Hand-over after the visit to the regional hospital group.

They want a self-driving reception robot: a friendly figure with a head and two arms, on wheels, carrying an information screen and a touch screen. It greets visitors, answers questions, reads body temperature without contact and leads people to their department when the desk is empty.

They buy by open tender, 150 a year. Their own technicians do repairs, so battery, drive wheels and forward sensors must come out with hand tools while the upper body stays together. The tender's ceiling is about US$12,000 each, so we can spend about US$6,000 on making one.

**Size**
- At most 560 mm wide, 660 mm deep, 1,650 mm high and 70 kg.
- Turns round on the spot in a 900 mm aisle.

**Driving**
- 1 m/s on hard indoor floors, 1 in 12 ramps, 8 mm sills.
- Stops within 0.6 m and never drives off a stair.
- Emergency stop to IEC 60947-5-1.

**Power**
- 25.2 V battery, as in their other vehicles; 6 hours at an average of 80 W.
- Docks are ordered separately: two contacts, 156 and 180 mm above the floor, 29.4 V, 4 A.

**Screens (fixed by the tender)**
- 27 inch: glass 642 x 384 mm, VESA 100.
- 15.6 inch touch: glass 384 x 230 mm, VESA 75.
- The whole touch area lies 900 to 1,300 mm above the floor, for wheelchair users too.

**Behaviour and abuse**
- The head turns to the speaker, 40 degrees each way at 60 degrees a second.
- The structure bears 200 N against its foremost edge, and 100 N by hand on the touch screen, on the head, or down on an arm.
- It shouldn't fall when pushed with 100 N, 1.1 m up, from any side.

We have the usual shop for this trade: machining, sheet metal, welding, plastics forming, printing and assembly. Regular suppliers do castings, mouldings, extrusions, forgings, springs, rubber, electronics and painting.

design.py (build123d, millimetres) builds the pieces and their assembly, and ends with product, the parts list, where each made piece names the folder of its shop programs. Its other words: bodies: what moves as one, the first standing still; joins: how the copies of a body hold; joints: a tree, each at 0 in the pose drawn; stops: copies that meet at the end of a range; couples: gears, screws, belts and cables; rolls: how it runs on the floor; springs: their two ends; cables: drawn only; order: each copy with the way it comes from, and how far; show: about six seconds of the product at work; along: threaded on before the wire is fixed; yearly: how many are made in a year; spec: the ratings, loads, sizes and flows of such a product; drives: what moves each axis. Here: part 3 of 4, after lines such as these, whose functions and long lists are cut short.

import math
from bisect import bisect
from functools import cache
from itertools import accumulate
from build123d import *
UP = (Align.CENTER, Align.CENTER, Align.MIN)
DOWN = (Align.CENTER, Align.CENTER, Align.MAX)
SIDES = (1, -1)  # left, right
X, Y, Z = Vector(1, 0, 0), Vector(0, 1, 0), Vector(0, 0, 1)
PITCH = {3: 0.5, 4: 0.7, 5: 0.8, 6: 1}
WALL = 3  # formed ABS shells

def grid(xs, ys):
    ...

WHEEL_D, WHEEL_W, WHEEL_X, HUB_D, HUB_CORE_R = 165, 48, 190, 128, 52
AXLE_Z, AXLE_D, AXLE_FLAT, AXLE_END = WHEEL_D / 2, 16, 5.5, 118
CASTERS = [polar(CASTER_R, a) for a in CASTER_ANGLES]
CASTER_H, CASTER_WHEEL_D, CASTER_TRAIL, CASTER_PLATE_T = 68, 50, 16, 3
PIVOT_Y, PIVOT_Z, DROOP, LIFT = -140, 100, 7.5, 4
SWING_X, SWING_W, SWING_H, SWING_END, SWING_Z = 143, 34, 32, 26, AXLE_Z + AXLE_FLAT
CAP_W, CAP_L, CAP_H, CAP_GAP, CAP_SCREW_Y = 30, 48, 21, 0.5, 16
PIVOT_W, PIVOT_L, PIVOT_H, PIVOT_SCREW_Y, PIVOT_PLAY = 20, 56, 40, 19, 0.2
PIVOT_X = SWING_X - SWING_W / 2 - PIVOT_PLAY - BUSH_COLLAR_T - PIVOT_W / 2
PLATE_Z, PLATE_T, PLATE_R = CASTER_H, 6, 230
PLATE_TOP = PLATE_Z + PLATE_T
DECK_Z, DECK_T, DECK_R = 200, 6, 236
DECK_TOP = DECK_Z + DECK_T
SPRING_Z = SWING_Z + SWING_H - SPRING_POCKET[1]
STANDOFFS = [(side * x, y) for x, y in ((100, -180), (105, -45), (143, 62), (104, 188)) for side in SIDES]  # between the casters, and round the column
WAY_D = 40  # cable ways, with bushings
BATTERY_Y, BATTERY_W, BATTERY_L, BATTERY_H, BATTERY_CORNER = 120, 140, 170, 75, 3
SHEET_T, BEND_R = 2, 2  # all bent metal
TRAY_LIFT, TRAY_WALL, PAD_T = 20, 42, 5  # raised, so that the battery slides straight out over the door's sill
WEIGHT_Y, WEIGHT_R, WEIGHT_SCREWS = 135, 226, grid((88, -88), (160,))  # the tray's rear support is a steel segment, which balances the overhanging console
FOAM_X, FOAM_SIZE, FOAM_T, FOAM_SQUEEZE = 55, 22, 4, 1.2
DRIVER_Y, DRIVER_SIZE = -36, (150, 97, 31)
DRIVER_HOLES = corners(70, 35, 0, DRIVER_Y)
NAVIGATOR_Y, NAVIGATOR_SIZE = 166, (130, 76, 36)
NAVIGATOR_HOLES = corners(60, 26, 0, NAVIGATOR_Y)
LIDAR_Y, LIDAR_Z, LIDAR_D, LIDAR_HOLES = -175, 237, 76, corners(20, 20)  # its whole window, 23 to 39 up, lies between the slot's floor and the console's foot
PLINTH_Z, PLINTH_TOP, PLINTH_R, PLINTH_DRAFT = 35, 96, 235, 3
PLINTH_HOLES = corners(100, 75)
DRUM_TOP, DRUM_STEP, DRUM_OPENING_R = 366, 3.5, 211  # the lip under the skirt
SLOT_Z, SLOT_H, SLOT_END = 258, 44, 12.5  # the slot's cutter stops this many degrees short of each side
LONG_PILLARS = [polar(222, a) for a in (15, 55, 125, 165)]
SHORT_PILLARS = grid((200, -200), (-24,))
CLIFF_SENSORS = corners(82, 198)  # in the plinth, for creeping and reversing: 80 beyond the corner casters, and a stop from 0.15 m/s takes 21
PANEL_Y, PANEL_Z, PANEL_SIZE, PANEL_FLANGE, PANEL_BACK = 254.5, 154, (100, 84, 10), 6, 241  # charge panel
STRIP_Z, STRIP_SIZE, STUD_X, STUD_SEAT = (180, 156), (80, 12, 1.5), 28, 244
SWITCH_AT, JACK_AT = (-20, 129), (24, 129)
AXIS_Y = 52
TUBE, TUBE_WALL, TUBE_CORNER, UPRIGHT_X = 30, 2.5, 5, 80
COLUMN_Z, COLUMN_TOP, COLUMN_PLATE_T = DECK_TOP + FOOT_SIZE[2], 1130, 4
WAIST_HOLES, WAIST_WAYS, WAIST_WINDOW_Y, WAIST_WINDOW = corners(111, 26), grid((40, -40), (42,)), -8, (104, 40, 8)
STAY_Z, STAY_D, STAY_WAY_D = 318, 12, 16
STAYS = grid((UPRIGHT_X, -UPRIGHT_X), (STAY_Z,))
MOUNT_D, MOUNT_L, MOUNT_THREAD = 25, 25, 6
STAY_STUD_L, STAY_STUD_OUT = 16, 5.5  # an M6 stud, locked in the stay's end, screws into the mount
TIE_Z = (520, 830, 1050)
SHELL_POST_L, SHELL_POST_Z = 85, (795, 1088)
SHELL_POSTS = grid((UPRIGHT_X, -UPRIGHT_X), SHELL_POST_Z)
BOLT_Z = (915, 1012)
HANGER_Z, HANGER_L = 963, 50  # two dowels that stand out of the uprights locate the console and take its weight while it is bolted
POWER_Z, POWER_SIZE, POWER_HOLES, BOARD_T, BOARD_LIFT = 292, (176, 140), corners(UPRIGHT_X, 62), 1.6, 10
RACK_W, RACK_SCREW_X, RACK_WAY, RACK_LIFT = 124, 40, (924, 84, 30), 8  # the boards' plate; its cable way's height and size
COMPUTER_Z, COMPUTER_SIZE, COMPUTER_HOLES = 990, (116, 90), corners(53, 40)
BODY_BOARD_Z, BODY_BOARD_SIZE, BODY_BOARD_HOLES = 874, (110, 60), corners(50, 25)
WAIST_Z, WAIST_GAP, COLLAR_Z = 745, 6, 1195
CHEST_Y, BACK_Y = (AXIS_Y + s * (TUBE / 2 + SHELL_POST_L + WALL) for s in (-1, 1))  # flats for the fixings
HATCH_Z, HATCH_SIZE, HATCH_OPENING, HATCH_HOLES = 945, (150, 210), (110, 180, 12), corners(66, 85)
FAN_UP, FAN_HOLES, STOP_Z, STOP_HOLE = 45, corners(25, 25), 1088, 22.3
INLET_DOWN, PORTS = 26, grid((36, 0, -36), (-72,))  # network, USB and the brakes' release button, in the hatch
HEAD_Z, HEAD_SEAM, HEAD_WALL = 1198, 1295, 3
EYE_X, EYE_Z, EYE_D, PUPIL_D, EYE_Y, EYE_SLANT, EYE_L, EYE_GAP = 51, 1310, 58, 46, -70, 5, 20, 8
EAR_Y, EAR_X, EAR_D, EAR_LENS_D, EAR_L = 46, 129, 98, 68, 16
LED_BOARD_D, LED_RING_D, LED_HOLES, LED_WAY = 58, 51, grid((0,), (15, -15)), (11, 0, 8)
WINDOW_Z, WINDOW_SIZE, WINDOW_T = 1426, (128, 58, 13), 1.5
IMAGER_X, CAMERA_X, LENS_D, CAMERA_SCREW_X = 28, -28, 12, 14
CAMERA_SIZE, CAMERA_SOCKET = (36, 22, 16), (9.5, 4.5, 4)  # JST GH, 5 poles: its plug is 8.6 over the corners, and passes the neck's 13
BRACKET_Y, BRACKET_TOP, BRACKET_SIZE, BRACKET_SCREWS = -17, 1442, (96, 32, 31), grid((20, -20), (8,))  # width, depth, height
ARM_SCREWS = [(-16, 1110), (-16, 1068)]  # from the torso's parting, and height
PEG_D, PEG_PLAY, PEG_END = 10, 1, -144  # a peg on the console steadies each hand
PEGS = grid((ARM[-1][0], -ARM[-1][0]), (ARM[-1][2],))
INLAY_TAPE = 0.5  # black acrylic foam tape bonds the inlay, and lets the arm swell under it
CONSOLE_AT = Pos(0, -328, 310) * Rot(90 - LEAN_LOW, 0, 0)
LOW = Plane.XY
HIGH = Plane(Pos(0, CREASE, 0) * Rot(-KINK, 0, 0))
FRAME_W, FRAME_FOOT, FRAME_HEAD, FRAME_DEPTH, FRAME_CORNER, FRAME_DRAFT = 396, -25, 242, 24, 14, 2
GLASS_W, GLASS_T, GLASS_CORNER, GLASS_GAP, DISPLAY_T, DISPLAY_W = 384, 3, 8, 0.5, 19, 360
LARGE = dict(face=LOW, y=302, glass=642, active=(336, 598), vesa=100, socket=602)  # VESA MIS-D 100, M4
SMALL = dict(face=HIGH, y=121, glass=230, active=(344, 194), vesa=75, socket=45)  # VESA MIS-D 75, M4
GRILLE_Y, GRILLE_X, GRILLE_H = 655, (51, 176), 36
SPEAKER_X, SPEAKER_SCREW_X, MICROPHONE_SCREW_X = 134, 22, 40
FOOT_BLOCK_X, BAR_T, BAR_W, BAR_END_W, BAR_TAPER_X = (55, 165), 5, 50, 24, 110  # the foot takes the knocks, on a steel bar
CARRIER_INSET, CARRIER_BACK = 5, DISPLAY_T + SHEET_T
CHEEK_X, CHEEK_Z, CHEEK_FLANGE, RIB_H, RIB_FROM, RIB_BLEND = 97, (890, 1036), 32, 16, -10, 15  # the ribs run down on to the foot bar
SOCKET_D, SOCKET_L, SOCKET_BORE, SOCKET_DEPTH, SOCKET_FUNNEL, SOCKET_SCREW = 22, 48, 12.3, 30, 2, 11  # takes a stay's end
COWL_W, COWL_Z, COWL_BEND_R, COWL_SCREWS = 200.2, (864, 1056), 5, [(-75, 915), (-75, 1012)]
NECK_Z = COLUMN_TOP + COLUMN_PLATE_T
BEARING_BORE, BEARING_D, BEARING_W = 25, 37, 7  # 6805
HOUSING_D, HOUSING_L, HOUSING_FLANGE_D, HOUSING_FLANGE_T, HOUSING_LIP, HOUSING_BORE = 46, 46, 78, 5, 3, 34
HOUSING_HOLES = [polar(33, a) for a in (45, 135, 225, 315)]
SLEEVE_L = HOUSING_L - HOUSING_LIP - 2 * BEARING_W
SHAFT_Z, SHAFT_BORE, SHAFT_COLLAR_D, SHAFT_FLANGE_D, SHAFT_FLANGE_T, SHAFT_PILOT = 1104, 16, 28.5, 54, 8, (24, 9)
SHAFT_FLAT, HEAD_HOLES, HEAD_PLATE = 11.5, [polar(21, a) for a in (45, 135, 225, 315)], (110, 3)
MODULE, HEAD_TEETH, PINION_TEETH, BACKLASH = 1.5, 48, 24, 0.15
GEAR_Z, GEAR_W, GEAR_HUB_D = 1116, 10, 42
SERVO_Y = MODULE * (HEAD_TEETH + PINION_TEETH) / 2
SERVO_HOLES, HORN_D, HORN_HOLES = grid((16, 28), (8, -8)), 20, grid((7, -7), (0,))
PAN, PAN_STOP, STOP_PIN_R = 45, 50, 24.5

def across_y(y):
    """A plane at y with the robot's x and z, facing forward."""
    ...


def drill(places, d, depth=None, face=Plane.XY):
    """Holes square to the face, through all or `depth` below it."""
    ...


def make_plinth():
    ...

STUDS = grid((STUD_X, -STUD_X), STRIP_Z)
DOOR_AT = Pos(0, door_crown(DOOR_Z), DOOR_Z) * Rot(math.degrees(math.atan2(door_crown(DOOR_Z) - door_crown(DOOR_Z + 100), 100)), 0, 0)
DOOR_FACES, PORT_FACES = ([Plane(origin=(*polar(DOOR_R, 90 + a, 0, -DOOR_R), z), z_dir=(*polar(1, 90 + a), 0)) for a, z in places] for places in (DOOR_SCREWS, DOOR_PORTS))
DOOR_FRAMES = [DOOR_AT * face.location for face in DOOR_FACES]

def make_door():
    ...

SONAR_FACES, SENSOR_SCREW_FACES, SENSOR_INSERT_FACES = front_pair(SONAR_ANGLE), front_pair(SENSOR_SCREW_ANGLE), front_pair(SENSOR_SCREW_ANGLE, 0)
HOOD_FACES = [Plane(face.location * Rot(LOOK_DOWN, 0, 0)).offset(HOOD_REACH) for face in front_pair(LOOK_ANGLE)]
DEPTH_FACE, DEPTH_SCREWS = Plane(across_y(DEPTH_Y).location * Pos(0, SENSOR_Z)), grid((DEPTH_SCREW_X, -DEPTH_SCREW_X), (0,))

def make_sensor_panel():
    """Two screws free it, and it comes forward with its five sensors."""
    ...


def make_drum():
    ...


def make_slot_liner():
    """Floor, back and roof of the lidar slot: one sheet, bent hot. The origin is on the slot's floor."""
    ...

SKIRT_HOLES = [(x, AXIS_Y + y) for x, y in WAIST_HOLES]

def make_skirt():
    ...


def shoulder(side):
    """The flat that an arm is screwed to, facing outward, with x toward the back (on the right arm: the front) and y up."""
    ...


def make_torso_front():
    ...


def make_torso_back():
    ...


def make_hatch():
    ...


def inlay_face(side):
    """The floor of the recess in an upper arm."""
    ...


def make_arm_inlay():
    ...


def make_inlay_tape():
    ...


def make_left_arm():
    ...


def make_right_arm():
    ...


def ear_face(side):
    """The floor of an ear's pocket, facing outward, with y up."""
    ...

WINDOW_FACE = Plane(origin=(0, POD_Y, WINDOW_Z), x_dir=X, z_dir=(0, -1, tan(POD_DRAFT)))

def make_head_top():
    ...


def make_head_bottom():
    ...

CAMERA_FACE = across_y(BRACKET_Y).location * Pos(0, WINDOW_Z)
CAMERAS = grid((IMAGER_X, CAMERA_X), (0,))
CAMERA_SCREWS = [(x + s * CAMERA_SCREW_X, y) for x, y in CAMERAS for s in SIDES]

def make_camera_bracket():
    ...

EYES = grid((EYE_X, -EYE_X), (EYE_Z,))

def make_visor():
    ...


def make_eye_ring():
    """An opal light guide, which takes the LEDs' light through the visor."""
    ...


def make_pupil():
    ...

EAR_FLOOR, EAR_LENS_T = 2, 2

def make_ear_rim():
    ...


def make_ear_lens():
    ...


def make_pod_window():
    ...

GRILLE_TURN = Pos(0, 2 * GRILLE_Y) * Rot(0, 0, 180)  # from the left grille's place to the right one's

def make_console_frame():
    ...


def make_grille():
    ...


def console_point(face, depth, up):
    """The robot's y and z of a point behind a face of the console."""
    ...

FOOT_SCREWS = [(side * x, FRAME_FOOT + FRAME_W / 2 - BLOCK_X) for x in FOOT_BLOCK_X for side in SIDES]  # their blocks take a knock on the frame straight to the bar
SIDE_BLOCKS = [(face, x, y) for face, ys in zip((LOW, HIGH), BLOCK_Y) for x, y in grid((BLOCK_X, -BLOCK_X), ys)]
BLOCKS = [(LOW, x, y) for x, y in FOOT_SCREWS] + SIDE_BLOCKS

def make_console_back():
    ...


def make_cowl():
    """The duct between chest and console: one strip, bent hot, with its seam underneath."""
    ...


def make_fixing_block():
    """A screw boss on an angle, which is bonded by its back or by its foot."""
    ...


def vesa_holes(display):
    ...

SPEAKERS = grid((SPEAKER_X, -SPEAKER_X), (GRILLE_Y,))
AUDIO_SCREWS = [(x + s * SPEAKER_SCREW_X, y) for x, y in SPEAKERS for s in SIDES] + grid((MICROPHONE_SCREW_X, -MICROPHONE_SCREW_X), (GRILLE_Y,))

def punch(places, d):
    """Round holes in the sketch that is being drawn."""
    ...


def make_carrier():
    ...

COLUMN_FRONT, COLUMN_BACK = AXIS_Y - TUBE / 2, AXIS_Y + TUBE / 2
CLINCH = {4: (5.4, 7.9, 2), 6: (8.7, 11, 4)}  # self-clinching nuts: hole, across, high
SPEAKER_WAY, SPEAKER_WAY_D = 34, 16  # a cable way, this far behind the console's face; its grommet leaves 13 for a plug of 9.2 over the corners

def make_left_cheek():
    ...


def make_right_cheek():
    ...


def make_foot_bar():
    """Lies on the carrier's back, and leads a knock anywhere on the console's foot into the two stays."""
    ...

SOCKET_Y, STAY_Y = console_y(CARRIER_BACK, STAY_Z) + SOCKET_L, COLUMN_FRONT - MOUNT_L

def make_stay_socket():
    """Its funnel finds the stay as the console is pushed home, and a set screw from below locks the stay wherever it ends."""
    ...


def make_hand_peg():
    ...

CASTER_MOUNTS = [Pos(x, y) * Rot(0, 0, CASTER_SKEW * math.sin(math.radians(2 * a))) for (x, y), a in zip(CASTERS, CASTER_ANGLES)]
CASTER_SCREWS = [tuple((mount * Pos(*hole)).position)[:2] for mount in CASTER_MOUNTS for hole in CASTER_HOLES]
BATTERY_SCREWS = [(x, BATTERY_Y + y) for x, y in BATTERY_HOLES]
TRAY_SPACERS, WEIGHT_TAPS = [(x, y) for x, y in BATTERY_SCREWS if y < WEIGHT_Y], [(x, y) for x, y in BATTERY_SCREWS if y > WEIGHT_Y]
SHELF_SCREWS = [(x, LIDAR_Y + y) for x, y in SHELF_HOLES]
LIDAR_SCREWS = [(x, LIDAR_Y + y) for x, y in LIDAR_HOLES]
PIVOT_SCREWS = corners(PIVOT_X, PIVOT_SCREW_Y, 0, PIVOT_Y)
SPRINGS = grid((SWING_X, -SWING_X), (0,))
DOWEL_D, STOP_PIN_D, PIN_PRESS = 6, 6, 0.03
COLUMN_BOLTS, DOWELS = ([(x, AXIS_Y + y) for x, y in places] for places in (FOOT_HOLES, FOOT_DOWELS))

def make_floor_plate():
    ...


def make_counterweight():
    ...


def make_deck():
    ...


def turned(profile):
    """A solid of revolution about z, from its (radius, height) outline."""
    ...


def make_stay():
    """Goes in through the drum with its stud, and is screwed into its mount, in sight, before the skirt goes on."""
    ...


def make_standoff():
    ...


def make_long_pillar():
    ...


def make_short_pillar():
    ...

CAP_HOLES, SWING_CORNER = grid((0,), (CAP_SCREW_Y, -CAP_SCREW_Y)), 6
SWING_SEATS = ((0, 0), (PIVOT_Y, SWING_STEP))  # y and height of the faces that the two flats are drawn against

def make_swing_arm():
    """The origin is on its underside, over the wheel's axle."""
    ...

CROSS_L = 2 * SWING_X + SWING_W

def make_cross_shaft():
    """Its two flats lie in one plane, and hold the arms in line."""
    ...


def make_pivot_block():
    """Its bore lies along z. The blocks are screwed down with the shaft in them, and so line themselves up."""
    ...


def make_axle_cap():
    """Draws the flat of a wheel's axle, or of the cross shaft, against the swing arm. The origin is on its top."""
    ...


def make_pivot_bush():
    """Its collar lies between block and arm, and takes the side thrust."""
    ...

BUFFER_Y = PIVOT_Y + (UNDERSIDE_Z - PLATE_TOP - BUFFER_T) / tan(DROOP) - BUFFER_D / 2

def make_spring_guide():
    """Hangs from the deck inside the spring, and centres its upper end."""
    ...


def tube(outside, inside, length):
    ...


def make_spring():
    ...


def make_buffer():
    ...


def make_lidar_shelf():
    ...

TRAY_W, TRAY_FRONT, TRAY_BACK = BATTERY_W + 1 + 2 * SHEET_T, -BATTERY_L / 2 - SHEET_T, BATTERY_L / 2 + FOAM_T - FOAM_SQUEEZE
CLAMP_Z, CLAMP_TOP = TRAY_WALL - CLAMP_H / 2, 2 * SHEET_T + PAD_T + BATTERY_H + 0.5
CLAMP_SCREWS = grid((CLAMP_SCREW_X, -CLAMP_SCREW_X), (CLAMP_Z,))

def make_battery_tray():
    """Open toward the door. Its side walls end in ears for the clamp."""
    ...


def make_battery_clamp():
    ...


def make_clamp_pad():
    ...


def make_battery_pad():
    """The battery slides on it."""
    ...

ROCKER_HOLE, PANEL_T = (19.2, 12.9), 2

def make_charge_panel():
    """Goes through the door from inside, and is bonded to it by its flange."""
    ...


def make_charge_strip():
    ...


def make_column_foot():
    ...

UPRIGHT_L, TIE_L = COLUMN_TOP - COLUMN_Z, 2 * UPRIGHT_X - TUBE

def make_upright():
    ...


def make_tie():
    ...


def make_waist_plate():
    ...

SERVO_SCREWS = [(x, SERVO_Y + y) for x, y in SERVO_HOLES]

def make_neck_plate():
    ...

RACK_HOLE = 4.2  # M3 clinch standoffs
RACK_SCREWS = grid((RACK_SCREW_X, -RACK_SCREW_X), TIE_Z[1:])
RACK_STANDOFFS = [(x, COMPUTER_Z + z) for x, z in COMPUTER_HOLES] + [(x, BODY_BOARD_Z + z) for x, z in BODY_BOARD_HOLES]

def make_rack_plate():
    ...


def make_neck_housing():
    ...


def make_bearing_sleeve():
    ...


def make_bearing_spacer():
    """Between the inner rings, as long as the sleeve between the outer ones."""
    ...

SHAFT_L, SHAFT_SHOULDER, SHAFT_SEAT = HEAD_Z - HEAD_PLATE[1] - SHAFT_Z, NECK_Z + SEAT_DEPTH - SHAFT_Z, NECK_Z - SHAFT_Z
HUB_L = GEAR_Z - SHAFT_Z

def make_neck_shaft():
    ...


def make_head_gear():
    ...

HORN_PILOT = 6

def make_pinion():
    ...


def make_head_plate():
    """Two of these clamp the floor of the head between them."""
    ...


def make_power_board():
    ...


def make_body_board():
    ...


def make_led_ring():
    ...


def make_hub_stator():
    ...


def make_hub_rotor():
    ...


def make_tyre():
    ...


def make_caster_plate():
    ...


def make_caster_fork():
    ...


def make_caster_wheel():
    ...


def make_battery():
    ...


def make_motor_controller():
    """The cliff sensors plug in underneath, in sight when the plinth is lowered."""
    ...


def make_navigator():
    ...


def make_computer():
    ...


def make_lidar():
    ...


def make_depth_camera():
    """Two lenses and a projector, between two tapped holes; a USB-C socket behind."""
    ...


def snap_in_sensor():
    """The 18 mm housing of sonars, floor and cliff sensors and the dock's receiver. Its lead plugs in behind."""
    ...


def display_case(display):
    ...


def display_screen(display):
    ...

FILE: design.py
def make_speaker():
    with BuildPart() as speaker:
        with BuildSketch():
            RectangleRounded(70, GRILLE_H, 5)
        extrude(amount=DISPLAY_T - 5)
        with BuildSketch(Plane.XY.offset(DISPLAY_T - 5)):
            SlotOverall(60, 28)
        extrude(amount=-2, mode=Mode.SUBTRACT)
        drill(grid((SPEAKER_SCREW_X, -SPEAKER_SCREW_X), (0,)), 3, 6, Plane.XY.offset(6))
    return speaker.part


def make_microphone_array():
    with BuildPart() as bar:
        Box(170, 20, DISPLAY_T - 5, align=UP)
        drill(grid((-78, -60, 60, 78), (0,)), 4, 2, Plane.XY.offset(DISPLAY_T - 5))
        drill(grid((MICROPHONE_SCREW_X, -MICROPHONE_SCREW_X), (0,)), 3, 6, Plane.XY.offset(6))
    return bar.part


def camera(barrel):
    with BuildPart() as module:
        Box(*CAMERA_SIZE, align=DOWN)
        with Locations((0, 0, -CAMERA_SIZE[2])):
            Box(*CAMERA_SOCKET, align=DOWN)
        Cylinder(LENS_D / 2, barrel, align=UP)
        drill(grid((CAMERA_SCREW_X, -CAMERA_SCREW_X), (0,)), 3, 7)
    return module.part


def make_servo():
    with BuildPart() as case:
        with BuildSketch():
            with Locations((10, 0)):
                RectangleRounded(45, 24.8, 3)
        extrude(amount=35)
        drill([(0, 0)], 6.1, 8, Plane.XY.offset(8))
        drill(SERVO_HOLES, 3, 8, Plane.XY.offset(8))
    return case.part


HORN_L = NECK_Z - GEAR_Z - GEAR_W


def make_servo_horn():
    with BuildPart() as horn:
        add(turned([(0, -3), (HORN_PILOT / 2 - 0.03, -3), (HORN_PILOT / 2 - 0.03, 0), (HORN_D / 2, 0), (HORN_D / 2, HORN_L - 0.5), (3, HORN_L - 0.5), (3, HORN_L + 7.9), (0, HORN_L + 7.9)]))
        drill(HORN_HOLES, 3)
    return horn.part


FAN_T = 15


def make_fan():
    with BuildPart() as fan:
        with BuildSketch():
            RectangleRounded(60, 60, 4)
            punch([(0, 0)], 56)
            punch(FAN_HOLES, 4.3)
            Circle(13)
            with PolarLocations(20, 7):
                Rectangle(18, 2.5, rotation=25)
        extrude(amount=FAN_T)
    return fan.part


def make_stop_button():
    return turned([(0, -40), (10, -40), (10, -14), (11, -14), (11, 0), (15, 0), (15, 5), (9, 7), (9, 13), (20, 14), (20, 20), (14, 24), (0, 25)])


def coupler(mouth):
    """A socket for a 22 mm panel hole, with a second one behind it."""
    with BuildPart() as body:
        add(turned([(0, -26), (10, -26), (10, -14), (11, -14), (11, 0), (14, 0), (13, 3), (0, 3)]))
        with Locations((0, 0, 3)):
            Box(*mouth, 12, align=DOWN, mode=Mode.SUBTRACT)
    return body.part


def make_release_button():
    return turned([(0, -26), (10, -26), (10, -14), (11, -14), (11, 0), (14, 0), (13, 3), (9, 3), (9, 2), (0, 2)])


def make_main_switch():
    with BuildPart() as switch:
        Box(19, 12.7, 17, align=DOWN)
        with BuildSketch(Plane.XZ):
            Polygon((-10.5, 0), (10.5, 0), (10.5, 2), (8, 2), (8, 5), (0, 3), (-8, 3), (-8, 2), (-10.5, 2), align=None)
        extrude(amount=7.5, both=True)
        with BuildSketch(Plane.XZ):  # latches
            Polygon((-10.1, -PANEL_T), (-9.5, -8), (9.5, -8), (10.1, -PANEL_T), align=None)
        extrude(amount=3, both=True)
    return switch.part


def make_charge_socket():
    return turned([(0, -13), (3.25, -13), (3.25, -8), (4, -8), (4, 0), (5, 0), (5, 2), (2.8, 2), (2.8, -8), (0, -8)])


def make_antenna():
    with BuildPart() as antenna:
        Box(60, 14, 1, align=UP)
    return antenna.part


def make_stay_mount():
    """A rubber cylinder between two steel discs, each with a tapped boss: the slot's liner passes close in front of it as the drum is lowered."""
    end = [(0, MOUNT_THREAD), (3, MOUNT_THREAD), (3, 0), (MOUNT_D / 2, 0)]
    return turned(end + [(r, MOUNT_L - z) for r, z in end[::-1]])


def bushing(hole, length):
    r = hole / 2
    return turned([(r - 1.5, -length), (r - 0.3, -length), (r + 0.2, 1 - length), (r + 0.2, 0), (r + 2, 0), (r + 2, 2), (r - 0.5, 2), (r - 1.5, 1)])


# Standard parts

def hexagon(flats, height, bore=0):
    with BuildPart() as piece:
        with BuildSketch():
            RegularPolygon(flats / 2, 6, major_radius=False)
            if bore:
                punch([(0, 0)], bore)
        extrude(amount=height)
    return piece.part


HEADS = {"ISO4762": {4: (7, 4, 3), 6: (10, 6, 5)}, "ISO7380": {3: (5.7, 1.65, 2), 4: (7.6, 2.2, 2.5), 5: (9.5, 2.75, 3)},
         "TAPPING": {2.9: (5.5, 2.4, 2)}}  # across, high, key


@cache
def screw(name):
    kind, size = name.split()
    d, length = map(float, size.lstrip("M").split("x"))
    across, high, key = HEADS[kind][d]
    shank = [(0, -length), (d / 2 - 0.4, -length), (d / 2, 0.4 - length), (d / 2, 0)]
    rim = [(across / 2, high - 0.4), (across / 2 - 0.4, high)] if kind == "ISO4762" else [(across / 2, 0.2 * high), (0.42 * across, 0.65 * high), (0.27 * across, high)]
    with BuildPart() as piece:
        add(turned([*shank, (across / 2, 0), *rim, (0, high)]))
        add(Pos(0, 0, 0.4 * high) * hexagon(key, high), mode=Mode.SUBTRACT)
    return piece.part


def spacer(m, length):
    """A hexagon spacer, standing on z = 0 with its stud below and its tapped hole above."""
    with BuildPart() as piece:
        add(hexagon({3: 5.5, 4: 7}[m], length))
        Cylinder(m / 2, 6, align=DOWN)
        drill([(0, 0)], m, 2 * m + 1, Plane.XY.offset(length))
    return piece.part


def pin(d, length):
    return turned([(0, 0), (d / 2 - 0.4, 0), (d / 2, 0.4), (d / 2, length - 0.4), (d / 2 - 0.4, length), (0, length)])


def insert(m, length):
    return turned([(m / 2, 0), (m / 2, -length), (m / 2 + 0.5, -length), (m / 2 + 0.5, 0)])


def clinch_nut(m):
    hole, across, high = CLINCH[m]
    return turned([(m / 2, -0.9), (hole / 2, -0.9), (hole / 2, 0), (across / 2, 0), (across / 2, high), (m / 2, high)])


def lock_nut(m):
    flats, body, collar, high = {4: (7, 3.2, 6.6, 5)}[m]
    with BuildPart() as nut:
        add([hexagon(flats, body, m), tube(collar, m, high)])
    return nut.part


def make_set_screw(length=8):
    return turned([(0, -length), (2.4, -length), (3, 0.6 - length), (3, 0), (0, 0)])


# Where each copy stands

def on(face, places, z=0):
    """Places on a plane, or in a frame."""
    return [(face.location if isinstance(face, Plane) else face) * Pos(x, y, z) for x, y in places]


def at(places, z):
    return on(Plane.XY, places, z)


def turned_over(places):
    return [place * Rot(180, 0, 0) for place in places]


def rear(y):
    """A plane at y that faces the back; its x runs to the robot's right."""
    return Plane(origin=(0, y, 0), x_dir=-X, z_dir=Y)


def console(face):
    return CONSOLE_AT * face.location


HERE, ONE = [Pos()], [(0, 0)]
NECK = Pos(0, AXIS_Y, 0)
CAPS = [Pos(x, y, SWING_Z + z - CAP_GAP) for y, z in SWING_SEATS for x, _ in SPRINGS]
PIVOTS = [Plane(origin=(side * (PIVOT_X - PIVOT_W / 2), PIVOT_Y, PIVOT_Z), x_dir=side * Y, z_dir=side * X).location for side in SIDES]
DOOR_SENSOR_FRAMES = [DOOR_AT * face.offset(WALL).location for face in PORT_FACES]
HUBS = [Plane(origin=(side * WHEEL_X, 0, AXLE_Z), x_dir=side * Y, z_dir=side * X).location for side in SIDES]
EYE_FRAMES = [Pos(x, EYE_Y + EYE_L, z) * Rot(90, 0, 0) * Rot(0, 0, 180 * (x < 0)) for x, z in EYES]
EAR_FRAMES = [ear_face(side).location for side in SIDES]
LED_FRAMES = [eye * Pos(0, 0, -BOARD_T) for eye in EYE_FRAMES] + [ear * Pos(0, 0, EAR_FLOOR) for ear in EAR_FRAMES]
ARM_FRAMES = [place for side in SIDES for place in on(shoulder(side), [(side * y, z) for y, z in ARM_SCREWS])]
BLOCK_FRAMES = [console(face) * Pos(x, y) * Rot(0, 0, -90 if y < 0 else 180 * (x < 0)) for face, x, y in BLOCKS]
PINION_FRAME = NECK * Pos(0, SERVO_Y, GEAR_Z) * Rot(0, 0, 180 / PINION_TEETH)
PANEL, RACK, HATCH = rear(PANEL_Y), rear(COLUMN_BACK), rear(BACK_Y).location * Pos(0, HATCH_Z)
POWER_FRAME = RACK.location * Pos(0, POWER_Z, BOARD_LIFT)
BODY_FRAME, COMPUTER_FRAME = on(RACK, grid((0,), (BODY_BOARD_Z, COMPUTER_Z)), RACK_LIFT)
STRIP_FACE = STRIP_SIZE[2] - 0.5
BOLTS = grid((UPRIGHT_X, -UPRIGHT_X), BOLT_Z)
ANTENNAS = [(42, 800), (-42, 800), (0, 775)]
BEARING_Z = (NECK_Z, NECK_Z + BEARING_W + SLEEVE_L)
TRAY_Z, DRIVER_Z = PLATE_TOP + TRAY_LIFT, PLATE_Z - SHEET_T
BATTERY_Z, TRAY = TRAY_Z + SHEET_T + PAD_T, Pos(0, BATTERY_Y, TRAY_Z)

PLACES = {
    "Floor plate": at(ONE, PLATE_Z),
    "Caster plate": CASTER_MOUNTS,
    "Caster fork": at(CASTERS, 0),
    "Caster wheel": [p * Pos(0, CASTER_TRAIL) * Rot(0, 90, 0) for p in at(CASTERS, CASTER_WHEEL_D / 2)],
    "Caster screw": turned_over(at(CASTER_SCREWS, CASTER_H - CASTER_PLATE_T)),
    "Standoff": at(STANDOFFS, PLATE_TOP),
    "Floor screw": turned_over(at(STANDOFFS, PLATE_Z)),
    "Buffer": at([(x, BUFFER_Y) for x, _ in SPRINGS], PLATE_TOP) + at(SPRINGS, SPRING_Z),
    "Pivot block": PIVOTS,
    "Pivot bush": PIVOTS,
    "Pivot screw": at(PIVOT_SCREWS, PLATE_TOP + PIVOT_H),

    "Cross shaft": [Plane(origin=(-CROSS_L / 2, PIVOT_Y, PIVOT_Z), x_dir=Y, z_dir=X).location],
    "Swing arm": at(SPRINGS, SWING_Z),
    "Axle cap": CAPS,
    "Axle screw": turned_over([p for cap in CAPS for p in on(cap, CAP_HOLES, -CAP_H)]),
    "Hub stator": HUBS,
    "Hub rotor": HUBS,
    "Tyre": HUBS,
    "Spring": at(SPRINGS, SPRING_Z),
    "Spring guide": turned_over(at(SPRINGS, DECK_Z)),
    "Counterweight": at(ONE, PLATE_TOP),
    "Weight screw": at(WEIGHT_SCREWS, TRAY_Z),
    "Battery spacer": at(TRAY_SPACERS, PLATE_TOP),
    "Battery tray": [TRAY],
    "Tray nut": on(TRAY * across_y(TRAY_BACK - SHEET_T).location, CLAMP_SCREWS),
    "Tray screw": at(BATTERY_SCREWS, TRAY_Z + SHEET_T),
    "Battery pad": at([(0, BATTERY_Y)], TRAY_Z + SHEET_T),
    "Battery": at([(0, BATTERY_Y)], BATTERY_Z),
    "Battery clamp": [TRAY],
    "Clamp pad": on(TRAY * across_y(TRAY_BACK).location, grid((FOAM_X, -FOAM_X), (CLAMP_Z,))),
    "Clamp screw": on(TRAY * rear(TRAY_BACK + SHEET_T).location, CLAMP_SCREWS),
    "Motor controller": at([(0, DRIVER_Y)], DRIVER_Z),
    "Controller screw": turned_over(at(DRIVER_HOLES, DRIVER_Z)),
    "Board spacer": on(POWER_FRAME, POWER_HOLES, -BOARD_LIFT),
    "Power board": [POWER_FRAME],
    "Power board screw": on(POWER_FRAME, POWER_HOLES, BOARD_T),
    "Deck": at(ONE, DECK_Z),
    "Dowel": at(DOWELS, DECK_Z),
    "Long pillar": at(LONG_PILLARS, DECK_TOP),
    "Short pillar": at(SHORT_PILLARS, DECK_TOP),
    "Pillar screw": turned_over(at(LONG_PILLARS + SHORT_PILLARS, DECK_Z)),
    "Deck screw": at(SPRINGS + STANDOFFS, DECK_TOP),
    "Lidar shelf": at([(0, LIDAR_Y)], DECK_TOP),
    "Lidar": at([(0, LIDAR_Y)], LIDAR_Z),
    "Lidar screw": turned_over(at(LIDAR_SCREWS, LIDAR_Z - SHEET_T)),
    "Navigator": at([(0, NAVIGATOR_Y)], DECK_TOP),
    "Unit screw": at(SHELF_SCREWS + NAVIGATOR_HOLES, DECK_TOP + SHEET_T),
    "Column foot": on(NECK, ONE, DECK_TOP),
    "Upright": on(NECK, grid((UPRIGHT_X, -UPRIGHT_X), (0,)), COLUMN_Z),
    "Tie": [NECK * Pos(-TIE_L / 2, 0, z) * Rot(0, 90, 0) for z in TIE_Z],
    "Waist plate": on(NECK, ONE, WAIST_Z - WALL - COLUMN_PLATE_T),
    "Neck plate": on(NECK, ONE, COLUMN_TOP),
    "Hanger": on(across_y(COLUMN_BACK), grid((UPRIGHT_X, -UPRIGHT_X), (HANGER_Z,))),
    "Column bolt": at(COLUMN_BOLTS, COLUMN_Z),
    "Column nut": turned_over(at(COLUMN_BOLTS, DECK_Z)),
    "Cable bushing": on(NECK, ONE, COLUMN_Z) + on(NECK, WAIST_WAYS, WAIST_Z - WALL),
    "Plinth spacer": turned_over(at(PLINTH_HOLES, PLATE_Z)),
    "Plinth": HERE,
    "Cliff sensor": turned_over(at(CLIFF_SENSORS, PLINTH_Z)),
    "Plinth screw": turned_over(at(PLINTH_HOLES, PLINTH_Z)),
    "Drum": HERE,
    "Slot liner": at(ONE, SLOT_Z),
    "Sensor insert": [face.location for face in SENSOR_INSERT_FACES],
    "Sensor panel": HERE,
    "Sensor screw": [face.location for face in SENSOR_SCREW_FACES],
    "Depth camera": on(DEPTH_FACE, ONE),
    "Depth screw": on(DEPTH_FACE, DEPTH_SCREWS, WALL),
    "Floor sensor": [face.location for face in HOOD_FACES],
    "Sonar": [face.location for face in SONAR_FACES] + DOOR_SENSOR_FRAMES[:2],
    "Dock receiver": DOOR_SENSOR_FRAMES[2:],
    "Door insert": DOOR_FRAMES,
    "Door": [DOOR_AT],
    "Door screw": [p * Pos(0, 0, WALL) for p in DOOR_FRAMES],
    "Charge panel": HERE,
    "Charge strip": on(PANEL, grid((0,), STRIP_Z), -0.5),
    "Strip stud": turned_over(on(PANEL, STUDS, STRIP_FACE)),
    "Strip nut": on(across_y(STUD_SEAT), STUDS),
    "Main switch": on(PANEL, [(-SWITCH_AT[0], SWITCH_AT[1])]),
    "Charge socket": on(PANEL, [(-JACK_AT[0], JACK_AT[1])]),
    "Socket nut": on(across_y(PANEL_Y - PANEL_T), [JACK_AT]),
    "Drum screw": at(LONG_PILLARS, DRUM_TOP) + at(SHORT_PILLARS, SLOT_Z),
    "Skirt": HERE,
    "Waist screw": at(SKIRT_HOLES, WAIST_Z),
    "Servo": on(NECK, [(0, SERVO_Y)], NECK_Z),
    "Servo horn": on(PINION_FRAME, ONE, GEAR_W),
    "Servo screw": turned_over(on(NECK, SERVO_SCREWS, COLUMN_TOP)),
    "Neck housing": on(NECK, ONE, NECK_Z),
    "Bearing outer ring": [NECK * Pos(0, 0, z) for z in BEARING_Z],
    "Bearing inner ring": [NECK * Pos(0, 0, z) for z in BEARING_Z],
    "Bearing sleeve": on(NECK, ONE, NECK_Z + BEARING_W),
    "Bearing spacer": on(NECK, ONE, NECK_Z + BEARING_W),
    "Neck shaft": on(NECK, ONE, SHAFT_Z),
    "Housing screw": on(NECK, HOUSING_HOLES, NECK_Z + HOUSING_FLANGE_T),
    "Neck bushing": turned_over(on(NECK, ONE, SHAFT_Z)) + on(NECK, ONE, SHAFT_Z + SHAFT_L + SHAFT_PILOT[1]),
    "Head gear": on(NECK, ONE, SHAFT_Z),
    "Stop pin": on(NECK, [(0, -STOP_PIN_R)], GEAR_Z + 1),
    "Set screw": on(across_y(AXIS_Y - SHAFT_FLAT - 8), [(0, SHAFT_Z + HUB_L / 2)]),
    "Pinion": [PINION_FRAME],
    "Pinion screw": turned_over(on(PINION_FRAME, HORN_HOLES)),
    "Rack plate": on(RACK, ONE),
    "Rack standoff": on(RACK, RACK_STANDOFFS),
    "Computer": [COMPUTER_FRAME],
    "Body board": [BODY_FRAME],
    "Board screw": on(RACK, RACK_STANDOFFS, RACK_LIFT + BOARD_T),
    "Rack screw": on(RACK, RACK_SCREWS, SHEET_T),
    "Shell post": on(across_y(COLUMN_FRONT), SHELL_POSTS) + on(RACK, SHELL_POSTS),
    "Torso front": HERE,
    "Left arm": HERE,
    "Right arm": HERE,
    "Inlay tape": [inlay_face(side).location for side in SIDES],
    "Arm inlay": [inlay_face(side).offset(INLAY_TAPE).location for side in SIDES],
    "Arm insert": turned_over(ARM_FRAMES),
    "Arm screw": turned_over([p * Pos(0, 0, -WALL) for p in ARM_FRAMES]),
    "Torso screw": on(across_y(CHEST_Y), SHELL_POSTS) + on(rear(BACK_Y), SHELL_POSTS),
    "Carrier": [CONSOLE_AT],
    "Left cheek": HERE,
    "Right cheek": HERE,
    "Foot bar": on(CONSOLE_AT, ONE, -CARRIER_BACK - BAR_T),
    "Stay socket": on(across_y(SOCKET_Y), STAYS),
    "Stay screw": turned_over([Pos(x, SOCKET_Y - SOCKET_SCREW, z - STAY_D / 2 - 8) for x, z in STAYS]),
    "Stay": on(across_y(STAY_Y), STAYS),
    "Stay stud": turned_over(on(across_y(STAY_Y + STAY_STUD_OUT), STAYS)),
    "Hand peg": on(across_y(PEG_END), PEGS),
    "Cowl nut": [Plane(origin=(side * (CHEEK_X - SHEET_T), y, z), z_dir=-side * X).location for side in SIDES for y, z in COWL_SCREWS],
    "Cheek nut": on(across_y(COLUMN_FRONT - SHEET_T), BOLTS),
    "Cheek bushing": [Plane(origin=(side * (CHEEK_X - SHEET_T), *console_point(LOW, SPEAKER_WAY, GRILLE_Y)), z_dir=-side * X).location for side in SIDES],
    "Speaker": on(CONSOLE_AT, SPEAKERS, -DISPLAY_T),
    "Microphone array": on(CONSOLE_AT, [(0, GRILLE_Y)], -DISPLAY_T),
    "Audio screw": turned_over(on(CONSOLE_AT, AUDIO_SCREWS, -CARRIER_BACK)),
    "Console frame": [CONSOLE_AT],
    "Grille": [CONSOLE_AT, CONSOLE_AT * GRILLE_TURN],
    "Fixing block": [p * Pos(0, 0, -DISPLAY_T) for p in BLOCK_FRAMES] + turned_over(on(HATCH, HATCH_HOLES, -WALL)),
    "Large display": [console(LOW)],
    "Large screen": [console(LOW)],
    "Small display": [console(HIGH)],
    "Small screen": [console(HIGH)],
    "Display screw": turned_over([p for d in (LARGE, SMALL) for p in on(console(d["face"]), vesa_holes(d), -CARRIER_BACK)]),
    "Console back": [CONSOLE_AT],
    "Foot screw": turned_over(on(CONSOLE_AT, FOOT_SCREWS, -CARRIER_BACK - BAR_T)),
    "Console screw": turned_over([console(face) * Pos(x, y, -FRAME_DEPTH) for face, x, y in SIDE_BLOCKS]),
    "Cowl": HERE,
    "Cowl screw": [Plane(origin=(side * COWL_W / 2, y, z), z_dir=side * X).location for side in SIDES for y, z in COWL_SCREWS],
    "Console bolt": on(rear(COLUMN_FRONT + TUBE_WALL), BOLTS),
    "Stay bolt": on(rear(COLUMN_FRONT + TUBE_WALL), STAYS),
    "Stay mount": on(across_y(COLUMN_FRONT), STAYS),
    "Torso back": HERE,
    "Antenna": on(across_y(BACK_Y - WALL), ANTENNAS),
    "Stop button": on(rear(BACK_Y), [(0, STOP_Z)]),
    "Stop button nut": on(across_y(BACK_Y - WALL), [(0, STOP_Z)]),
    "Hatch": [HATCH],
    "Fan": turned_over(on(HATCH, [(0, FAN_UP)])),
    "Fan screw": on(HATCH * Pos(0, FAN_UP), FAN_HOLES, WALL),
    "Fan nut": turned_over(on(HATCH * Pos(0, FAN_UP), FAN_HOLES, -FAN_T)),
    "Network socket": on(HATCH, PORTS[:1], WALL),
    "Network socket nut": turned_over(on(HATCH, PORTS[:1])),
    "USB socket": on(HATCH, PORTS[1:2], WALL),
    "USB socket nut": turned_over(on(HATCH, PORTS[1:2])),
    "Release button": on(HATCH, PORTS[2:], WALL),
    "Release button nut": turned_over(on(HATCH, PORTS[2:])),
    "Hatch screw": on(HATCH, HATCH_HOLES, WALL),
    "Head bottom": HERE,
    "Head plate": on(NECK, ONE, HEAD_Z - HEAD_PLATE[1]) + on(NECK, ONE, HEAD_Z + HEAD_WALL),
    "Head screw": on(NECK, HEAD_HOLES, HEAD_Z + HEAD_WALL + HEAD_PLATE[1]),
    "Head top": HERE,
    "Thermal imager": on(CAMERA_FACE, CAMERAS[:1], -SHEET_T),
    "Face camera": on(CAMERA_FACE, CAMERAS[1:], -SHEET_T),
    "Camera screw": on(CAMERA_FACE, CAMERA_SCREWS),
    "Camera bracket": HERE,
    "Bracket screw": turned_over(at(BRACKET_SCREWS, BRACKET_TOP - SHEET_T)),
    "Pod window": on(WINDOW_FACE, ONE, -WINDOW_T),
    "Ear insert": [p for ear in EAR_FRAMES for p in on(ear, LED_HOLES)],
    "Ear rim": EAR_FRAMES,
    "LED ring": LED_FRAMES,
    "Ear screw": [p for ear in EAR_FRAMES for p in on(ear, LED_HOLES, EAR_FLOOR + BOARD_T)],
    "Ear lens": [ear * Pos(0, 0, EAR_L - EAR_LENS_T) for ear in EAR_FRAMES],
    "Visor": HERE,
    "Eye ring": EYE_FRAMES,
    "Pupil": EYE_FRAMES,
    "Eye screw": turned_over([p for eye in EYE_FRAMES for p in on(eye, LED_HOLES, -BOARD_T)]),
}

# Metric screws without a lock nut have a locking patch, which does not craze ABS as liquids do.
SCREWS = {
    "Caster screw": "ISO7380 M5x8", "Floor screw": "ISO4762 M6x16", "Axle screw": "ISO4762 M6x35", "Tray screw": "ISO7380 M4x8", "Door screw": "ISO7380 M3x6",
    "Controller screw": "ISO7380 M4x6", "Power board screw": "ISO7380 M3x6", "Pillar screw": "ISO4762 M4x14", "Deck screw": "ISO4762 M6x16",
    "Lidar screw": "ISO7380 M3x8", "Unit screw": "ISO7380 M4x8", "Column bolt": "ISO4762 M6x20", "Plinth screw": "ISO7380 M4x10",
    "Drum screw": "ISO7380 M4x10", "Waist screw": "ISO7380 M4x8", "Servo screw": "ISO7380 M3x10", "Housing screw": "ISO4762 M4x10",
    "Pinion screw": "ISO7380 M3x16", "Board screw": "ISO7380 M3x6", "Rack screw": "ISO7380 M4x8", "Arm screw": "ISO7380 M4x8",
    "Torso screw": "ISO7380 M4x10", "Audio screw": "ISO7380 M3x6", "Display screw": "ISO7380 M4x8", "Console screw": "TAPPING 2.9x16",
    "Cowl screw": "ISO7380 M4x8", "Console bolt": "ISO4762 M6x12", "Stay bolt": "ISO4762 M6x8", "Fan screw": "ISO7380 M4x25", "Hatch screw": "TAPPING 2.9x16",
    "Head screw": "ISO4762 M4x16", "Camera screw": "ISO7380 M3x8", "Bracket screw": "TAPPING 2.9x9.5", "Ear screw": "ISO7380 M3x8", "Eye screw": "TAPPING 2.9x9.5",
    "Pivot screw": "ISO4762 M6x45", "Clamp screw": "ISO4762 M4x10", "Weight screw": "ISO4762 M6x25", "Sensor screw": "ISO7380 M3x6", "Depth screw": "ISO7380 M3x8",
    "Foot screw": "TAPPING 2.9x16",
}


def copies(name, piece=None):
    piece = piece or screw(SCREWS[name])
    return [place * piece for place in PLACES[name]]


if __name__ == "__main__":
    assembly = Compound(children=[
        *copies("Floor plate", make_floor_plate()),  # Floor plate
        *copies("Caster plate", make_caster_plate()),  # Caster plate
        *copies("Caster fork", make_caster_fork()),  # Caster fork
        *copies("Caster wheel", make_caster_wheel()),  # Caster wheel
        *copies("Caster screw"),  # Caster screw
        *copies("Standoff", make_standoff()),  # Standoff
        *copies("Floor screw"),  # Floor screw
        *copies("Buffer", make_buffer()),  # Buffer
        *copies("Pivot block", make_pivot_block()),  # Pivot block
        *copies("Pivot bush", make_pivot_bush()),  # Pivot bush
        *copies("Pivot screw"),  # Pivot screw
        *copies("Cross shaft", make_cross_shaft()),  # Cross shaft
        *copies("Swing arm", make_swing_arm()),  # Swing arm
        *copies("Axle cap", make_axle_cap()),  # Axle cap
        *copies("Axle screw"),  # Axle screw
        *copies("Hub stator", make_hub_stator()),  # Hub stator
        *copies("Hub rotor", make_hub_rotor()),  # Hub rotor
        *copies("Tyre", make_tyre()),  # Tyre
        *copies("Spring", make_spring()),  # Spring
        *copies("Spring guide", make_spring_guide()),  # Spring guide
        *copies("Counterweight", make_counterweight()),  # Counterweight
        *copies("Weight screw"),  # Weight screw
        *copies("Battery spacer", spacer(4, TRAY_LIFT)),  # Battery spacer
        *copies("Battery tray", make_battery_tray()),  # Battery tray
        *copies("Tray nut", clinch_nut(4)),  # Tray nut
        *copies("Tray screw"),  # Tray screw
        *copies("Battery pad", make_battery_pad()),  # Battery pad
        *copies("Battery", make_battery()),  # Battery
        *copies("Battery clamp", make_battery_clamp()),  # Battery clamp
        *copies("Clamp pad", make_clamp_pad()),  # Clamp pad
        *copies("Clamp screw"),  # Clamp screw
        *copies("Motor controller", make_motor_controller()),  # Motor controller
        *copies("Controller screw"),  # Controller screw
        *copies("Board spacer", spacer(3, BOARD_LIFT)),  # Board spacer
        *copies("Power board", make_power_board()),  # Power board
        *copies("Power board screw"),  # Power board screw
        *copies("Deck", make_deck()),  # Deck
        *copies("Dowel", pin(DOWEL_D, 12)),  # Dowel
        *copies("Long pillar", make_long_pillar()),  # Long pillar
        *copies("Short pillar", make_short_pillar()),  # Short pillar
        *copies("Pillar screw"),  # Pillar screw
        *copies("Deck screw"),  # Deck screw
        *copies("Lidar shelf", make_lidar_shelf()),  # Lidar shelf
        *copies("Lidar", make_lidar()),  # Lidar
        *copies("Lidar screw"),  # Lidar screw
        *copies("Navigator", make_navigator()),  # Navigator
        *copies("Unit screw"),  # Unit screw
        *copies("Column foot", make_column_foot()),  # Column foot
        *copies("Upright", make_upright()),  # Upright
        *copies("Tie", make_tie()),  # Tie
        *copies("Waist plate", make_waist_plate()),  # Waist plate
        *copies("Neck plate", make_neck_plate()),  # Neck plate
        *copies("Hanger", pin(DOWEL_D, HANGER_L)),  # Hanger
        *copies("Column bolt"),  # Column bolt
        *copies("Column nut", clinch_nut(6)),  # Column nut
        *copies("Cable bushing", bushing(WAY_D, 12)),  # Cable bushing
        *copies("Plinth spacer", spacer(4, PLATE_Z - PLINTH_Z - WALL)),  # Plinth spacer
        *copies("Plinth", make_plinth()),  # Plinth
        *copies("Cliff sensor", snap_in_sensor()),  # Cliff sensor
        *copies("Plinth screw"),  # Plinth screw
        *copies("Drum", make_drum()),  # Drum
        *copies("Slot liner", make_slot_liner()),  # Slot liner
        *copies("Sensor insert", insert(3, 3)),  # Sensor insert
        *copies("Sensor panel", make_sensor_panel()),  # Sensor panel
        *copies("Sensor screw"),  # Sensor screw
        *copies("Depth camera", make_depth_camera()),  # Depth camera
        *copies("Depth screw"),  # Depth screw
        *copies("Floor sensor", snap_in_sensor()),  # Floor sensor
        *copies("Sonar", snap_in_sensor()),  # Sonar
        *copies("Dock receiver", snap_in_sensor()),  # Dock receiver
        *copies("Door insert", insert(3, 3)),  # Door insert
        *copies("Door", make_door()),  # Door
        *copies("Door screw"),  # Door screw
        *copies("Charge panel", make_charge_panel()),  # Charge panel
        *copies("Charge strip", make_charge_strip()),  # Charge strip
        *copies("Strip stud", pin(3, 16)),  # Strip stud
        *copies("Strip nut", hexagon(5.5, 2.4, 3)),  # Strip nut
        *copies("Main switch", make_main_switch()),  # Main switch
        *copies("Charge socket", make_charge_socket()),  # Charge socket
        *copies("Socket nut", hexagon(13, 4, 8)),  # Socket nut
        *copies("Drum screw"),  # Drum screw
        *copies("Skirt", make_skirt()),  # Skirt
        *copies("Waist screw"),  # Waist screw
        *copies("Servo", make_servo()),  # Servo
        *copies("Servo horn", make_servo_horn()),  # Servo horn
        *copies("Servo screw"),  # Servo screw
        *copies("Neck housing", make_neck_housing()),  # Neck housing
        *copies("Bearing outer ring", tube(BEARING_D, 29.4, BEARING_W)),  # Bearing outer ring
        *copies("Bearing inner ring", tube(28.8, BEARING_BORE, BEARING_W)),  # Bearing inner ring
        *copies("Bearing sleeve", make_bearing_sleeve()),  # Bearing sleeve
        *copies("Bearing spacer", make_bearing_spacer()),  # Bearing spacer
        *copies("Neck shaft", make_neck_shaft()),  # Neck shaft
        *copies("Housing screw"),  # Housing screw
        *copies("Neck bushing", bushing(SHAFT_BORE, 8)),  # Neck bushing
        *copies("Head gear", make_head_gear()),  # Head gear
        *copies("Stop pin", pin(STOP_PIN_D, 16)),  # Stop pin
        *copies("Set screw", make_set_screw()),  # Set screw
        *copies("Pinion", make_pinion()),  # Pinion
        *copies("Pinion screw"),  # Pinion screw
        *copies("Rack plate", make_rack_plate()),  # Rack plate
        *copies("Rack standoff", tube(RACK_HOLE, 3, RACK_LIFT)),  # Rack standoff
        *copies("Computer", make_computer()),  # Computer
        *copies("Body board", make_body_board()),  # Body board
        *copies("Board screw"),  # Board screw
        *copies("Rack screw"),  # Rack screw
        *copies("Shell post", spacer(4, SHELL_POST_L)),  # Shell post
        *copies("Torso front", make_torso_front()),  # Torso front
        *copies("Left arm", make_left_arm()),  # Left arm
        *copies("Right arm", make_right_arm()),  # Right arm
        *copies("Inlay tape", make_inlay_tape()),  # Inlay tape
        *copies("Arm inlay", make_arm_inlay()),  # Arm inlay
        *copies("Arm insert", insert(4, 4)),  # Arm insert
        *copies("Arm screw"),  # Arm screw
        *copies("Torso screw"),  # Torso screw
        *copies("Carrier", make_carrier()),  # Carrier
        *copies("Left cheek", make_left_cheek()),  # Left cheek
        *copies("Right cheek", make_right_cheek()),  # Right cheek
        *copies("Stay", make_stay()),  # Stay
        *copies("Stay stud", make_set_screw(STAY_STUD_L)),  # Stay stud
        *copies("Stay socket", make_stay_socket()),  # Stay socket
        *copies("Foot bar", make_foot_bar()),  # Foot bar
        *copies("Stay screw", make_set_screw()),  # Stay screw
        *copies("Hand peg", make_hand_peg()),  # Hand peg
        *copies("Cowl nut", clinch_nut(4)),  # Cowl nut
        *copies("Cheek nut", clinch_nut(6)),  # Cheek nut
        *copies("Cheek bushing", bushing(SPEAKER_WAY_D, 3.5)),  # Cheek bushing
        *copies("Speaker", make_speaker()),  # Speaker
        *copies("Microphone array", make_microphone_array()),  # Microphone array
        *copies("Audio screw"),  # Audio screw
        *copies("Console frame", make_console_frame()),  # Console frame
        *copies("Grille", make_grille()),  # Grille
        *copies("Fixing block", make_fixing_block()),  # Fixing block
        *copies("Large display", display_case(LARGE)),  # Large display
        *copies("Large screen", display_screen(LARGE)),  # Large screen
        *copies("Small display", display_case(SMALL)),  # Small display
        *copies("Small screen", display_screen(SMALL)),  # Small screen
        *copies("Display screw"),  # Display screw
        *copies("Console back", make_console_back()),  # Console back
        *copies("Foot screw"),  # Foot screw
        *copies("Console screw"),  # Console screw
        *copies("Cowl", make_cowl()),  # Cowl
        *copies("Cowl screw"),  # Cowl screw
        *copies("Console bolt"),  # Console bolt
        *copies("Stay bolt"),  # Stay bolt
        *copies("Stay mount", make_stay_mount()),  # Stay mount
        *copies("Torso back", make_torso_back()),  # Torso back
        *copies("Antenna", make_antenna()),  # Antenna
        *copies("Stop button", make_stop_button()),  # Stop button
        *copies("Stop button nut", tube(28, 22, 5)),  # Stop button nut
        *copies("Hatch", make_hatch()),  # Hatch
        *copies("Fan", make_fan()),  # Fan
        *copies("Fan screw"),  # Fan screw
        *copies("Fan nut", lock_nut(4)),  # Fan nut
        *copies("Network socket", coupler((11.9, 8.4))),  # Network socket
        *copies("Network socket nut", tube(28, 22, 5)),  # Network socket nut
        *copies("USB socket", coupler((12.5, 5.1))),  # USB socket
        *copies("USB socket nut", tube(28, 22, 5)),  # USB socket nut
        *copies("Release button", make_release_button()),  # Release button
        *copies("Release button nut", tube(28, 22, 5)),  # Release button nut
        *copies("Hatch screw"),  # Hatch screw
        *copies("Head bottom", make_head_bottom()),  # Head bottom
        *copies("Head plate", make_head_plate()),  # Head plate
        *copies("Head screw"),  # Head screw
        *copies("Head top", make_head_top()),  # Head top
        *copies("Thermal imager", camera(7)),  # Thermal imager
        *copies("Face camera", camera(5.5)),  # Face camera
        *copies("Camera screw"),  # Camera screw
        *copies("Camera bracket", make_camera_bracket()),  # Camera bracket
        *copies("Bracket screw"),  # Bracket screw
        *copies("Pod window", make_pod_window()),  # Pod window
        *copies("Ear insert", insert(3, 3)),  # Ear insert
        *copies("Ear rim", make_ear_rim()),  # Ear rim
        *copies("LED ring", make_led_ring()),  # LED ring
        *copies("Ear screw"),  # Ear screw
        *copies("Ear lens", make_ear_lens()),  # Ear lens
        *copies("Visor", make_visor()),  # Visor
        *copies("Eye ring", make_eye_ring()),  # Eye ring
        *copies("Pupil", make_pupil()),  # Pupil
        *copies("Eye screw"),  # Eye screw
    ])


def each(name, *numbers):
    """The names of those copies of a piece, or of all."""
    return [f"{name}-{k}" for k in numbers or range(1, len(PLACES[name]) + 1)]


def every(*names):
    return [copy for name in names for copy in each(name)]


def made(material, finish, *names, **words):
    return {name: {"folder": name.lower().replace(" ", "_"), "material": material, "finish": finish, **words} for name in names}


def unit(title, finish, material, grams, **words):
    return {"bought": title, "finish": finish, "material": material, "grams": grams, **words}


def thread(m, places, start, end, male=False, pitch=None):
    return [{"male": male, "d": m, "pitch": pitch or PITCH[m], "from": [x, y, start], "to": [x, y, end]} for x, y in places]


def hex_spacer(m, length, grams):
    return unit(f"hexagon spacer M{m} x {length}, male-female", "zinc steel", "steel", grams, threads=thread(m, ONE, 0, -6, True) + thread(m, ONE, length, length - 2 * m - 1))

def panel_unit(name, title, finish, grams):
    return {name: unit(title, finish, "PC", grams, threads=thread(22, ONE, 0, -14, True, 1.5)),
            f"{name} nut": unit(title, BLACK, "PA6", 2, threads=thread(22, ONE, 0, 5, False, 1.5))}


def display_unit(title, display, grams):
    return unit(title, "#0b0b0d plastic", "glass", grams, threads=thread(4, vesa_holes(display), -DISPLAY_T, 9 - DISPLAY_T))


HUB_WHEEL = "brushless hub motor wheel 6.5 inch, 24 V 150 W, 5 Nm, with Hall sensors, 1024 line encoder and spring-applied holding brake 5 Nm, 24 V 3 W"
CASTER = "swivel plate castor 50 mm, polyurethane, 40 kg"
SERVO = "bus servo 12 V, 1 Nm rated, 2.9 Nm stall, with metal gears and magnetic encoder"
LARGE_UNIT, SMALL_UNIT = "open-frame LCD monitor 27 inch, 12 V 25 W", "open-frame touch LCD monitor 15.6 inch, 12 V 7 W"
CAMERA_THREADS = thread(3, grid((CAMERA_SCREW_X, -CAMERA_SCREW_X), (0,)), 0, -7)
WHITE, BLACK, COATED = "#f4f1ec paint", "#101012 plastic", "dark grey paint"

PIECES = {
    **made("ABS", WHITE, "Drum", "Door", "Slot liner", "Skirt", "Torso front", "Torso back", "Hatch", "Console frame", "Console back", "Cowl"),
    # The pod's wedge is too deep to form; with their tools, the moulded head shells cost 60% of what sintered ones would
    **made("ABS", WHITE, "Head top", "Head bottom"),
    **made("PA6", WHITE, "Left arm", "Right arm"),
    **made("ABS", BLACK, "Plinth", "Fixing block", "Battery pad"),
    **made("PC", "#08080a plastic", "Visor"),
    **made("acrylic", "#08080a plastic", "Pod window", "Arm inlay"),
    **made("acrylic", "#ff7a50 plastic", "Ear lens"),
    **made("resin", "#e2d2ff plastic", "Eye ring"),
    **made("PA12", "#1c1a1c paint", "Pupil", "Grille"),
    **made("PA12", "#3a3028 paint", "Ear rim"),
    **made("PA12", BLACK, "Charge panel"),
    **made("PA12", WHITE, "Sensor panel"),
    **made("mild steel S235", COATED, "Floor plate", "Counterweight", "Column foot", "Upright", "Tie", "Waist plate", "Neck plate", "Stay socket", "Hand peg",
           "Carrier", "Left cheek", "Right cheek", "Foot bar"),
    **made("steel DC01", COATED, "Battery tray", "Battery clamp", "Lidar shelf"),
    **made("steel C45", "zinc steel", "Cross shaft"),
    **made("aluminium 6061-T6", "aluminium", "Deck", "Standoff", "Long pillar", "Short pillar", "Swing arm", "Axle cap", "Pivot block", "Spring guide", "Stay",
           "Neck housing", "Bearing sleeve", "Bearing spacer", "Neck shaft", "Head gear"),
    **made("aluminium 5052-H32", "aluminium", "Rack plate", "Head plate", "Camera bracket"),
    **made("acetal (POM)", "white plastic", "Pivot bush", "Pinion"),
    **made("spring steel", "blackened steel", "Spring"),
    **made("rubber", "black rubber", "Buffer"),
    **made("foam", "black rubber", "Clamp pad", "Inlay tape"),
    **made("brass C260", "nickel", "Charge strip"),
    **made("FR4", "green plastic", "Power board", "Body board"),
    **made("FR4", "white plastic", "LED ring"),
    "Hub stator": unit(HUB_WHEEL, "steel", "steel", 2000),
    "Hub rotor": unit(HUB_WHEEL, "black paint", "aluminium", 1350),
    "Tyre": unit(HUB_WHEEL, "black rubber", "rubber", 450),
    "Caster plate": unit(CASTER, "zinc steel", "steel", 125),
    "Caster fork": unit(CASTER, "zinc steel", "steel", 105),
    "Caster wheel": unit(CASTER, "dark grey rubber", "polyurethane", 50),
    "Battery": unit("lithium-ion battery pack 7S6P, 25.2 V 20 Ah 40 A, with protection board and thermistor", "#1560c8 plastic", "ABS", 4000),
    "Motor controller": unit("dual hub motor servo controller, 24 V, 2 x 15 A, 30 A peak, CAN, with enable input, ready output and six sensor inputs", "black paint", "aluminium", 450),
    "Navigator": unit("navigation computer with inertial unit, 12 V 10 W", "aluminium", "aluminium", 500),
    "Computer": unit("Android computer module with Wi-Fi, 4G, two video outputs, 3.3 V UART and amplifier, 12 V 8 W", "#1b5e3a plastic", "FR4", 180),
    "Lidar": unit("scanning lidar 25 m, 5 V 2 W", BLACK, "ABS", 190, threads=thread(3, LIDAR_HOLES, 0, 7)),
    "Sonar": unit("ultrasonic sensor 18 mm, RS485, 5 V 0.2 W", BLACK, "ABS", 15),
    "Cliff sensor": unit("infrared floor sensor 18 mm, 24 V 0.2 W", BLACK, "ABS", 12),
    "Floor sensor": unit("time-of-flight distance sensor 18 mm, 1.2 m, with switching output, 24 V 0.4 W", BLACK, "ABS", 15),
    "Dock receiver": unit("infrared beacon receiver 18 mm, 5 V 0.1 W", BLACK, "ABS", 10),
    "Depth camera": unit("USB stereo depth sensor, 87 x 58 degrees, 5 V 2 W", BLACK, "aluminium", 80, threads=thread(3, DEPTH_SCREWS, 0, -7)),
    "Large display": display_unit(LARGE_UNIT, LARGE, 4200),
    "Large screen": unit(LARGE_UNIT, "#5fb0f5 plastic", "LCD", 500),
    "Small display": display_unit(SMALL_UNIT, SMALL, 1250),
    "Small screen": unit(SMALL_UNIT, "#3a3448 plastic", "LCD", 170),
    "Speaker": unit("box speaker 4 ohm 3 W", BLACK, "ABS", 45, threads=thread(3, grid((SPEAKER_SCREW_X, -SPEAKER_SCREW_X), (0,)), 0, 6)),
    "Microphone array": unit("USB array of four microphones, 5 V 0.5 W", BLACK, "ABS", 45, threads=thread(3, grid((MICROPHONE_SCREW_X, -MICROPHONE_SCREW_X), (0,)), 0, 6)),
    "Thermal imager": unit("USB thermal imager module with JST GH socket, 5 V 0.7 W", BLACK, "aluminium", 30, threads=CAMERA_THREADS),
    "Face camera": unit("USB camera module with JST GH socket, 5 V 1 W", BLACK, "aluminium", 25, threads=CAMERA_THREADS),
    "Servo": unit(SERVO, BLACK, "PA6", 50, threads=thread(3, SERVO_HOLES, 0, 8)),
    "Servo horn": unit(SERVO, "aluminium", "aluminium", 8, threads=thread(3, HORN_HOLES, 0, HORN_L - 0.5)),
    "Fan": unit("fan 60 mm, 12 V 1.2 W", BLACK, "PBT", 40),
    **panel_unit("Stop button", "emergency stop button 22 mm, latching, normally closed, 24 V 6 A", "#d01818 plastic", 45),
    **panel_unit("Network socket", "RJ45 panel coupler 22 mm", BLACK, 14),
    **panel_unit("USB socket", "USB-A panel coupler 22 mm", BLACK, 14),
    **panel_unit("Release button", "push button 22 mm, momentary, normally open, 24 V 3 A", BLACK, 18),
    "Main switch": unit("snap-in rocker switch 21 x 15, 24 V 10 A", BLACK, "PA6", 6),
    "Antenna": unit("self-adhesive antenna for Wi-Fi and 4G", BLACK, "FR4", 3),
    "Cable bushing": unit("push-in cable grommet for a 40 mm hole", "black rubber", "rubber", 5),
    "Neck bushing": unit("push-in cable grommet for a 16 mm hole", "black rubber", "rubber", 1),
    "Cheek bushing": unit("push-in cable grommet for a 16 mm hole in 2 mm sheet", "black rubber", "rubber", 0.7),
    "Stay mount": unit("rubber-metal mount 25 x 25, M6 female-female, 100 N/mm, 600 N", "black rubber", "rubber", 30,
                       threads=thread(6, ONE, 0, MOUNT_THREAD) + thread(6, ONE, MOUNT_L, MOUNT_L - MOUNT_THREAD)),
    "Battery spacer": hex_spacer(4, TRAY_LIFT, 6),
    "Board spacer": hex_spacer(3, BOARD_LIFT, 2),
    "Plinth spacer": hex_spacer(4, PLATE_Z - PLINTH_Z - WALL, 10),
    "Shell post": hex_spacer(4, SHELL_POST_L, 28),
